Hand-over note, customer visit: builder of crystal-growing machines

They need an edge-welded metal bellows to join a fixed vacuum chamber to a small load chamber that a lift raises and lowers. Sliding seals shed particles and leak. They expect to take 300 a year.

**Fixed end.** Chamber port to ISO 1609, ISO-K DN125. Our side is 155 mm across and 12 mm thick, with a centring recess 127 mm across and 4.5 mm deep. Claws hook into a back groove from 140 to 150 mm diameter, 2 mm deep, and need 10 mm free behind the rim. Some machines use a loose bolt collar instead, slid on from behind. Its 3 mm retaining wire sits half sunk in the rim, 5 mm from the seal face.

**Moving end.** A flat plate, which they will machine to our drawing. They also buy seals and fastenings to our list. Their lift guides the plate, stops it from twisting and has end stops that we may set.

**Targets**
- Stroke at least 70 mm. Closed, our seal face to the plate at most 75 mm.
- From 25 mm behind our seal face, everything runs in a round well of 165 mm.
- Clear passage at least 110 mm. The load chamber is pumped through it: at least 550 l/s for air in molecular flow, at any position.
- Vacuum inside to 1e-7 mbar, 1 bar outside. Leak rate at most 1e-8 mbar l/s.
- The lift can hold 1,600 N.
- One fitter closes it by hand in air: at most 150 N.
- Mass at most 2.2 kg, as it is fitted overhead.
- 8,000 full strokes at room temperature. Bakeout at 120 °C, at rest.
- Gases are dry air, nitrogen and argon.

**Our side.** We are a vacuum-component maker with machining, press work, precision welding, cleaning and leak testing. Outside suppliers do castings, forgings, moulding, printing, cutting and coating.

The designer's answer:

## What the vacuum does to a 110 mm passage

Two targets pull against each other. Pumping wants a wide bore, and the lift wants a small area for the air to press on.

Conductance is worst with the bellows stretched, at 146 mm overall. The opening of a 110 mm bore passes 11.6 × 95 cm² = 1,102 l/s, but a tube of that length lets only 45% of the molecules through. That leaves about 495 l/s, which is too little. A 121 mm bore gives 1,334 × 0.47 = 627 l/s.

Thrust is pressure times the area at the mean diameter of the folds. A pack as wide as the flange, 155 outside and 131 inside, would pull with 0.1 × π/4 × 143² = 1,606 N before any spring force, over the lift's limit. I choose 146 outside and 122 inside, which gives 1,410 N. The solid ends have a bore of 121 mm, so they stand 0.5 mm proud of the inner weld beads and guard them.

## Getting the stroke out of thin leaves

The pack has 48 convolutions, so 96 diaphragms, and is 86 mm long when free. It closes by 60 mm and opens by 20 mm. That is 80 mm of stroke, or 1.67 mm a convolution. Most of the travel is in closing, where neighbouring leaves come to support each other.

With 36 convolutions the pack would close shorter, but each leaf would bend a third further for the same stroke. There is room for 48. Going well beyond that adds two more seams for every convolution.

The foil is half-hard 316L, 0.13 mm thick. I treat each leaf as a strip 10 mm wide between its edge lands. The pack's rate is then π × 134 × 193,000 × 0.13³ / 10³ / 96 = 1.86 N/mm, or 112 N at 60 mm. Foil of 0.15 mm would need 171 N, more than the fitter's limit. Foil of 0.10 mm would raise the bending stress from air pressure by about 70%, for a hand force that is already low enough.

Flat leaves would be simpler to press. I give each leaf three shallow ripples, all pointing the same way through the pack, so that neighbours nest on closing. The rim has a flat land, 1 mm wide before its corner is rounded, and the inner edge is a cone 2.8 mm wide. Welding softens the edges, and the lands and cone keep the bending away from them.

## A clamp flange that claws can reach behind

The port fixes the rim, recess, claw groove and wire groove. The pack is wider than the space that the claws leave free, so it can't start straight behind the flange. Shrinking the pack to 130 mm outside would solve that, but with the same 12 mm span its bore would be 106 mm.

Instead, a neck 130 mm across carries the pack on a collar 146 mm across and 3.5 mm thick. This leaves 14.5 mm between flange and collar for the claws. Everything behind the rim is narrower than 155 mm, so the loose bolt collar slides on from that side. The seal face lies 30 mm from the pack.

The collar is 2.5 mm thick where its face is relieved. Even with 1,450 N hung on its edge, 8 mm out from the neck, it bends at about 27 MPa.

Flange, neck and collar are one piece of 316L, turned from heavy tube. A flange ring welded to a neck tube would save metal, but it adds seams to the vacuum wall and heat near the seal face.

## A moving end without claws

A second clamp flange would be the obvious choice. It fails three times. With the same neck it makes the closed length 30 + 26 + 30 = 86 mm, over the limit of 75. Its 155 mm rim leaves 5 mm to the wall of the well, too little for claws with their bolts. It also weighs about 0.9 kg against 0.35 kg for a plain ring, which takes the unit to 2.4 kg.

So the moving end is a ring 10 mm long, bolted from behind the plate with eight M4 screws on a 138 mm circle. The threads are blind, because through holes would open into the vacuum. There is 2.3 mm of steel between the 6.7 mm deep core hole and the relieved face, before the drill's point.

The plate seals on a fluoroelastomer O-ring, 120 × 3 mm, in a seat 129 mm across and 2.3 mm deep. That squeezes it by 23%. A closed groove with a 2 mm inner wall would end about 0.5 mm from the threads. I leave the seat open to the bore and ask the customer for a spigot on the plate, 120.9 mm across and 5 mm long. It centres the ring and stops the O-ring from being pushed inwards. Its wall should be at most 4 mm thick, which leaves 112.9 mm clear.

## Joining foil to solid steel

Foil of 0.13 mm burns away before a thick edge melts. Both end pieces therefore finish in a lip 0.3 mm thick, with a round notch of 0.5 mm radius behind it to hold back the heat. The end leaf lies on a land 0.8 mm wide.

Inside that land the face is relieved by 1 mm. The free leaf clears the floor by about 0.45 mm. When the pack closes under vacuum, the end leaf has no neighbour on that side, and the floor backs it instead.

## Making 300 a year

That volume needs 28,800 diaphragms, which pays for blanking and rippling dies. The dies ask for one foil thickness, shallow ripples and edges free of burrs. The bellows line works to the tube that the leaves fill, so the pack is drawn as that tube with its beads, and the leaf's form is given separately.

The seal face, recess, rim and bore of the flange are turned in one chucking, and the collar, neck and lip in a second. The claw groove is partly hidden by the collar, so it is milled with a tilted ball cutter. Its floor corners and the neck's corners have the same 1.5 mm radius. The end ring is also turned in two chuckings, then drilled and tapped.

The unit contains no bought components, only tube and foil. The customer buys the centring ring, O-rings, clamps and screws.

## Order of assembly

1. Clean all pieces. Weld the diaphragms in pairs at the bore.
2. Stack the pairs on an arbor and weld the rims. The pack now has 48 inner and 47 outer seams.
3. Set the pack on the flange's lip, hold both edges flush with a split copper chill ring, and laser weld all round.
4. Weld the end ring on in the same way.
5. Test with helium, ends restrained. Measure length and spring rate.
6. Clean, dry, cap and bag.

## Check against the brief

- **Port fit:** met. Rim, recess and grooves are to the given sizes, with 14.5 mm for the claws against 10.
- **Stroke:** met, 80 mm against 70. The lift's open stop belongs at 146 mm from seal face to plate.
- **Closed length:** met, 30 + 26 + 10 = 66 mm against 75. I estimate that the beads touch at a pack length of 22.3 mm, so the lift's stop must hold 26 mm. The first pack will confirm it.
- **Well:** met, 146 mm in 165.
- **Passage:** met, 121 mm in the unit and 112.9 mm through the spigot, against 110.
- **Pumping:** met by calculation as far as the plate's face, 627 l/s stretched and about 585 l/s with the spigot, against 550. The hole through the plate lengthens the passage and isn't counted yet. The customer has to give the plate's thickness, and the sum must be redone with it before the plate's drawing goes out.
- **Lift force:** met, 1,410 + 20 × 1.86 = 1,447 N when fully open, against 1,600.
- **Hand force:** 112 N by calculation, to be tested.
- **Mass:** met, about 1.8 kg against 2.2.
- **Vacuum and leak rate:** to be tested. Every unit is checked to 1e-9 mbar l/s.
- **Bakeout:** met. The O-rings set the limit, 150 °C at rest against the 120 °C asked.
- **Gases:** met. Dry air, nitrogen and argon do 316L no harm.
- **Life:** to be tested. I estimate a peak of 600 MPa in the foil, which yields at 760 MPa. That holds only if neighbouring leaves take part of the air's load: a bare strip sees 470 MPa from closing by 60 mm and 296 MPa from the air, 766 MPa in all. Before release, the stress must be worked out with the leaves in contact, softened welds included. If it is too high, the lift's closed stop must move out, for which the closed length leaves 9 mm. The softened bore welds may yield slightly on the first full opening.

The thin foil has its price. Overpressure inside makes the pack squirm at an estimated 0.7 bar, so venting must be limited. Before the unit is released, the customer's chamber must have a relief valve that opens well below that and passes all the gas that the vent line can deliver. This need is missed so far: the customer has to give the vent line's supply pressure and greatest flow, and the valve's size and opening pressure have to be worked out from them. The model doesn't have the valve. Grit between the leaves can puncture them on closing, and wet halogens pit them. The pack must never be twisted, and a leaking one is replaced, not repaired.

design.py (build123d, millimetres) builds the pieces and their assembly, and ends with product, the parts list, where each made piece names the folder of its shop programs. Its other words: bodies: what moves as one, the first standing still; joins: how the copies of a body hold; joints: a tree, each at 0 in the pose drawn; springs: their two ends; order: each copy with the way it comes from, and how far; show: about six seconds of the product at work; stands: false if it is held, hung or bolted down; mounted: what a wall, door or bench holds; hosted: borne by the machine named in part_of; part_of: the larger machine; yearly: how many are made in a year; spec: the ratings, loads, sizes and flows of such a product.

FILE: design.py
"""Edge-welded vacuum bellows: a pack of 316L diaphragms between a necked clamp flange and a bolted end ring."""
from build123d import *


MATERIAL = "stainless steel 316L"
BORE_D = 121  # under the pack's bore, so that the solid ends guard its inner beads
CHAMFER = 0.4
EDGE_BREAK = 0.2

# Clamp flange to ISO 1609, ISO-K DN125
FLANGE_D = 155
FLANGE_T = 12
RECESS_D = 127  # takes the centring ring
RECESS_DEPTH = 4.5
MOUTH_CHAMFER = 1
WIRE_GROOVE_R = 1.5  # takes the retaining wire of a loose ISO-F bolt collar
WIRE_GROOVE_AT = 5  # from the seal face
CLAW_GROOVE_OD = FLANGE_D - 5
CLAW_GROOVE_ID = FLANGE_D - 15
CLAW_GROOVE_DEPTH = 2
CLAW_GROOVE_R = 1.5

# Its neck and weld collar
FACE_TO_PACK = 30
FLANGE_BACK = FACE_TO_PACK - FLANGE_T
NECK_D = 130
NECK_FILLET = WIRE_GROOVE_R  # one tool cuts both
COLLAR_T = 3.5

# Diaphragm pack: 1.8 N/mm; vacuum inside draws its ends together with 1.4 kN
PACK_OD = 146
PACK_ID = 122
PACK_L = 86  # free length; solid at 22.3
CONVOLUTIONS = 48
PITCH = PACK_L / CONVOLUTIONS
BEAD = 0.4  # width of an edge weld
COMPRESSION = 60  # ends 3.7 short of solid
EXTENSION = 20
LIFE = 10000  # full strokes under vacuum at 20 C

# Diaphragm. Neighbours bear on each other's lands, and the cone stiffens the bore's edge: both keep bending off the welds
FOIL = 0.13  # half hard, yield 760 MPa
LAND = 1  # at both edges
RIPPLES = 3
RIPPLE_H = 0.8  # between the corners before rounding
RIPPLE_R = 1.2
CONE = 2.8  # width and height of the coned inner edge
CONE_FOOT = 1.5  # under the rim

# Weld lip, alike on collar and end ring
LIP_T = 0.3  # thin enough to melt with the foil
NOTCH_R = 0.5  # heat dam behind the lip
LIP_LAND = 0.8  # flat on which the end diaphragm lies
RELIEF_DEPTH = 1  # clears the free end diaphragm, and backs it when the pack closes under vacuum

# End ring. A spigot 120.9 x 5 on the host's moving plate centres it by its bore, and backs the O-ring against the vacuum
RING_L = 10
SEAT_D = 129  # for an FKM O-ring 120 x 3, which fills 77% of it
SEAT_DEPTH = 2.3  # 23% of squeeze when the plate meets the back face
SCREWS = 8
SCREW_CIRCLE = 138  # on the air side of the O-ring
THREAD_D = 4  # M4
THREAD_PITCH = 0.7
THREAD_DEPTH = 5.5
CORE_D = THREAD_D - THREAD_PITCH
CORE_DEPTH = 6.7  # blind: the drill's point stays 1.7 from the vacuum side


def annulus(outer_d, inner_d, z=0):
    with BuildSketch(Plane.XY.offset(z)) as ring:
        Circle(outer_d / 2)
        Circle(inner_d / 2, mode=Mode.SUBTRACT)
    return ring.sketch


def weld_lip_cuts():
    """Section of the relief and the notch that leave a weld lip at the edge of the face z = 0."""
    land_r = PACK_OD / 2 - LIP_LAND
    with BuildSketch() as cuts:
        Polygon((0, 0), (land_r, 0), (land_r - RELIEF_DEPTH, RELIEF_DEPTH), (0, RELIEF_DEPTH), align=None)
        with Locations((PACK_OD / 2, LIP_T + NOTCH_R)):
            Circle(NOTCH_R)
    return cuts.sketch


def circles(part, diameter):
    """The round edges of that diameter, lowest first."""
    edges = part.edges().filter_by(GeomType.CIRCLE)
    return edges.filter_by(lambda edge: abs(2 * edge.radius - diameter) < 0.01).sort_by(Axis.Z)


def make_flange():
    """Collar, neck and flange in one piece: the weld lip at z = 0, the seal face on top."""
    with BuildPart() as flange:
        extrude(annulus(PACK_OD, BORE_D), COLLAR_T)
        extrude(annulus(NECK_D, BORE_D), FLANGE_BACK)
        extrude(annulus(FLANGE_D, BORE_D, FLANGE_BACK), FLANGE_T)
        extrude(annulus(RECESS_D, BORE_D, FACE_TO_PACK), -RECESS_DEPTH, mode=Mode.SUBTRACT)
        extrude(annulus(CLAW_GROOVE_OD, CLAW_GROOVE_ID, FLANGE_BACK), CLAW_GROOVE_DEPTH, mode=Mode.SUBTRACT)
        fillet([circles(flange, d)[-1] for d in (CLAW_GROOVE_OD, CLAW_GROOVE_ID)], CLAW_GROOVE_R)
        fillet(circles(flange, NECK_D), NECK_FILLET)
        chamfer([*circles(flange, FLANGE_D), circles(flange, PACK_OD)[-1], circles(flange, RECESS_D)[-1]], CHAMFER)
        chamfer(circles(flange, BORE_D)[-1], MOUTH_CHAMFER)
        with BuildSketch(Plane.XZ):
            add(weld_lip_cuts())
            with Locations((FLANGE_D / 2, FACE_TO_PACK - WIRE_GROOVE_AT)):
                Circle(WIRE_GROOVE_R)
        revolve(axis=Axis.Z, mode=Mode.SUBTRACT)
        chamfer(circles(flange, FLANGE_D)[1:3], EDGE_BREAK)
        chamfer([circles(flange, d)[0] for d in (CLAW_GROOVE_OD, CLAW_GROOVE_ID, BORE_D)], EDGE_BREAK)
    return flange.part


def diaphragm(way):
    """One leaf of the pack as its die forms it, the rim at z = 0. The male (+1) and the female (-1) are dished
    opposite ways and meet at the bore; their ripples and cones point the same way, and nest."""
    land_r, bore_r = PACK_OD / 2 - LAND, PACK_ID / 2
    flanks = 2 * RIPPLES - 1
    flank = (land_r - bore_r - CONE) / flanks
    wave = [(land_r - k * flank, -RIPPLE_H * (k % 2)) for k in range(flanks)]
    wave += [(bore_r + CONE, -CONE_FOOT), (bore_r + LAND, CONE - CONE_FOOT - LAND)]
    dish = way * (PITCH - FOIL - FOIL * 2 ** 0.5) / 2
    dished = [(r, z + dish * (land_r - r) / (land_r - bore_r - LAND)) for r, z in wave]
    with BuildPart() as leaf:
        with BuildSketch(Plane.XZ):
            with BuildLine():
                FilletPolyline((PACK_OD / 2, 0), *dished, (bore_r, CONE - CONE_FOOT + dish), radius=RIPPLE_R)
            trace(line_width=FOIL)
        revolve(axis=Axis.Z)
    return leaf.part


def make_diaphragm_pack():
    """Male and female diaphragms at free length, welded in turn at bore and rim; their cones point to the end ring."""
    gap = (PITCH - BEAD) / 2
    with BuildPart() as pack:
        # The bellows line works to the tube that the leaves fill; they weigh 0.6 kg, and only their beads are drawn
        extrude(annulus(PACK_OD, PACK_ID), PACK_L)
        with BuildSketch(Plane.XZ):
            with Locations((PACK_OD / 2, PACK_L / 2)), GridLocations(0, PITCH, 1, CONVOLUTIONS):
                Polygon((0, -gap), (0, gap), (-BEAD, 0), align=None)
            with Locations((PACK_ID / 2, PACK_L / 2)), GridLocations(0, PITCH, 1, CONVOLUTIONS + 1):
                Polygon((0, gap), (0, -gap), (BEAD, 0), align=None)
        revolve(axis=Axis.Z, mode=Mode.SUBTRACT)
    return pack.part


def make_end_ring():
    """The weld lip at z = 0; the back face, on top, bolts to the host's moving plate."""
    with BuildPart() as ring:
        extrude(annulus(PACK_OD, BORE_D), RING_L)
        extrude(annulus(SEAT_D, BORE_D, RING_L), -SEAT_DEPTH, mode=Mode.SUBTRACT)
        chamfer([circles(ring, d)[-1] for d in (PACK_OD, BORE_D)], CHAMFER)
        with BuildSketch(Plane.XZ):
            add(weld_lip_cuts())
        revolve(axis=Axis.Z, mode=Mode.SUBTRACT)
        chamfer([circles(ring, BORE_D)[0], circles(ring, SEAT_D)[-1]], EDGE_BREAK)
        with Locations((0, 0, RING_L)), PolarLocations(SCREW_CIRCLE / 2, SCREWS):
            Hole(CORE_D / 2, CORE_DEPTH)
            CounterSinkHole(THREAD_D / 2, THREAD_D / 2 + EDGE_BREAK, THREAD_DEPTH, 90)
    return ring.part


# The unit lies on its side, with the seal face at x = 0
AXIS_Z = FLANGE_D / 2
LENGTH = FACE_TO_PACK + PACK_L + RING_L
SEAL_FACE = (0, 0, AXIS_Z)
COLLAR_SEAM = (-FACE_TO_PACK, 0, AXIS_Z)
RING_SEAM = (-FACE_TO_PACK - PACK_L, 0, AXIS_Z)

if __name__ == "__main__":
    assembly = Compound(children=[
        Location(COLLAR_SEAM, (0, 90, 0)) * make_flange(),  # Flange-1
        Location(COLLAR_SEAM, (0, -90, 0)) * make_diaphragm_pack(),  # Diaphragm pack-1
        Location(RING_SEAM, (0, -90, 0)) * make_end_ring(),  # End ring-1
    ])

product = {
    "name": "Edge-welded vacuum bellows, ISO-K DN125",
    "yearly": 300,
    "pieces": {
        "Flange": {"folder": "flange", "material": MATERIAL, "finish": "stainless"},
        "Diaphragm pack": {"folder": "diaphragm_pack", "material": MATERIAL, "finish": "stainless"},
        "End ring": {"folder": "end_ring", "material": MATERIAL, "finish": "stainless"},
    },
    "bodies": {"fixed end": ["Flange-1", "Diaphragm pack-1"], "moving end": ["End ring-1"]},
    # Laser edge welds of foil to lip, all round; a split copper chill ring that seats on the rim holds both edges flush
    "joins": [["Diaphragm pack-1", "Flange-1", "weld"]],
    "springs": [{"copy": "Diaphragm pack-1", "from": ["fixed end", COLLAR_SEAM], "to": ["moving end", RING_SEAM]}],
    # The host guides the moving end, keeps it from twisting, and has both stops
    # Unguided, the pack also bends 15 degrees or shifts 3.8 sideways; only its stroke is a joint here
    "joints": [{"name": "stroke", "type": "slide", "on": "fixed end", "moves": "moving end", "at": RING_SEAM,
                "axis": [1, 0, 0], "range": [-EXTENSION, COMPRESSION], "hosted": True}],
    "order": [
        {"put": ["Flange-1"]},
        {"put": ["Diaphragm pack-1"], "from": [-1, 0, 0], "travel": 40},
        {"put": ["End ring-1"], "from": [-1, 0, 0], "travel": 40},
    ],
    "show": [
        {"move": {"stroke": COMPRESSION}, "seconds": 2},
        {"move": {"stroke": -EXTENSION}, "seconds": 3},
        {"move": {"stroke": 0}, "seconds": 1},
    ],
    "stands": False,
    "mounted": ["Flange-1"],
    "part_of": "linear lift of a vacuum chamber",
    "spec": {
        "size": [LENGTH, FLANGE_D, FLANGE_D],
        "grams": 1800,
        "mates": [["Flange-1", "ISO-K125 flange", SEAL_FACE, [1, 0, 0]],
                  ["End ring-1", f"PCD {SCREW_CIRCLE}"], ["End ring-1", f"M{THREAD_D}"]],
        "vacuum": ["Flange-1", "Diaphragm pack-1", "End ring-1"],
        "mbar": 1e-8,
        "bar": 1,  # outside; the pack squirms at about 0.7 bar of overpressure inside
        "bake_c": 150,  # at rest
        "cycles": LIFE,
        "flows": [{"of": "vacuum", "bar": 1, "in": [-2, 0, AXIS_Z], "out": [2 - LENGTH, 0, AXIS_Z], "bore": 120}],
        # The 1 bar presses from outside, and the host's drive bears most of the thrust put on the flange here
        "loads": [{"in": "Diaphragm pack-1", "bar": 1}, {"on": "Flange-1", "newtons": 1450, "way": [-1, 0, 0]}],
        # The motor is the host's
        "work": [{"drive": "stroke", "by": "motor", "out": "stroke", "travel": COMPRESSION + EXTENSION}],
    },
}
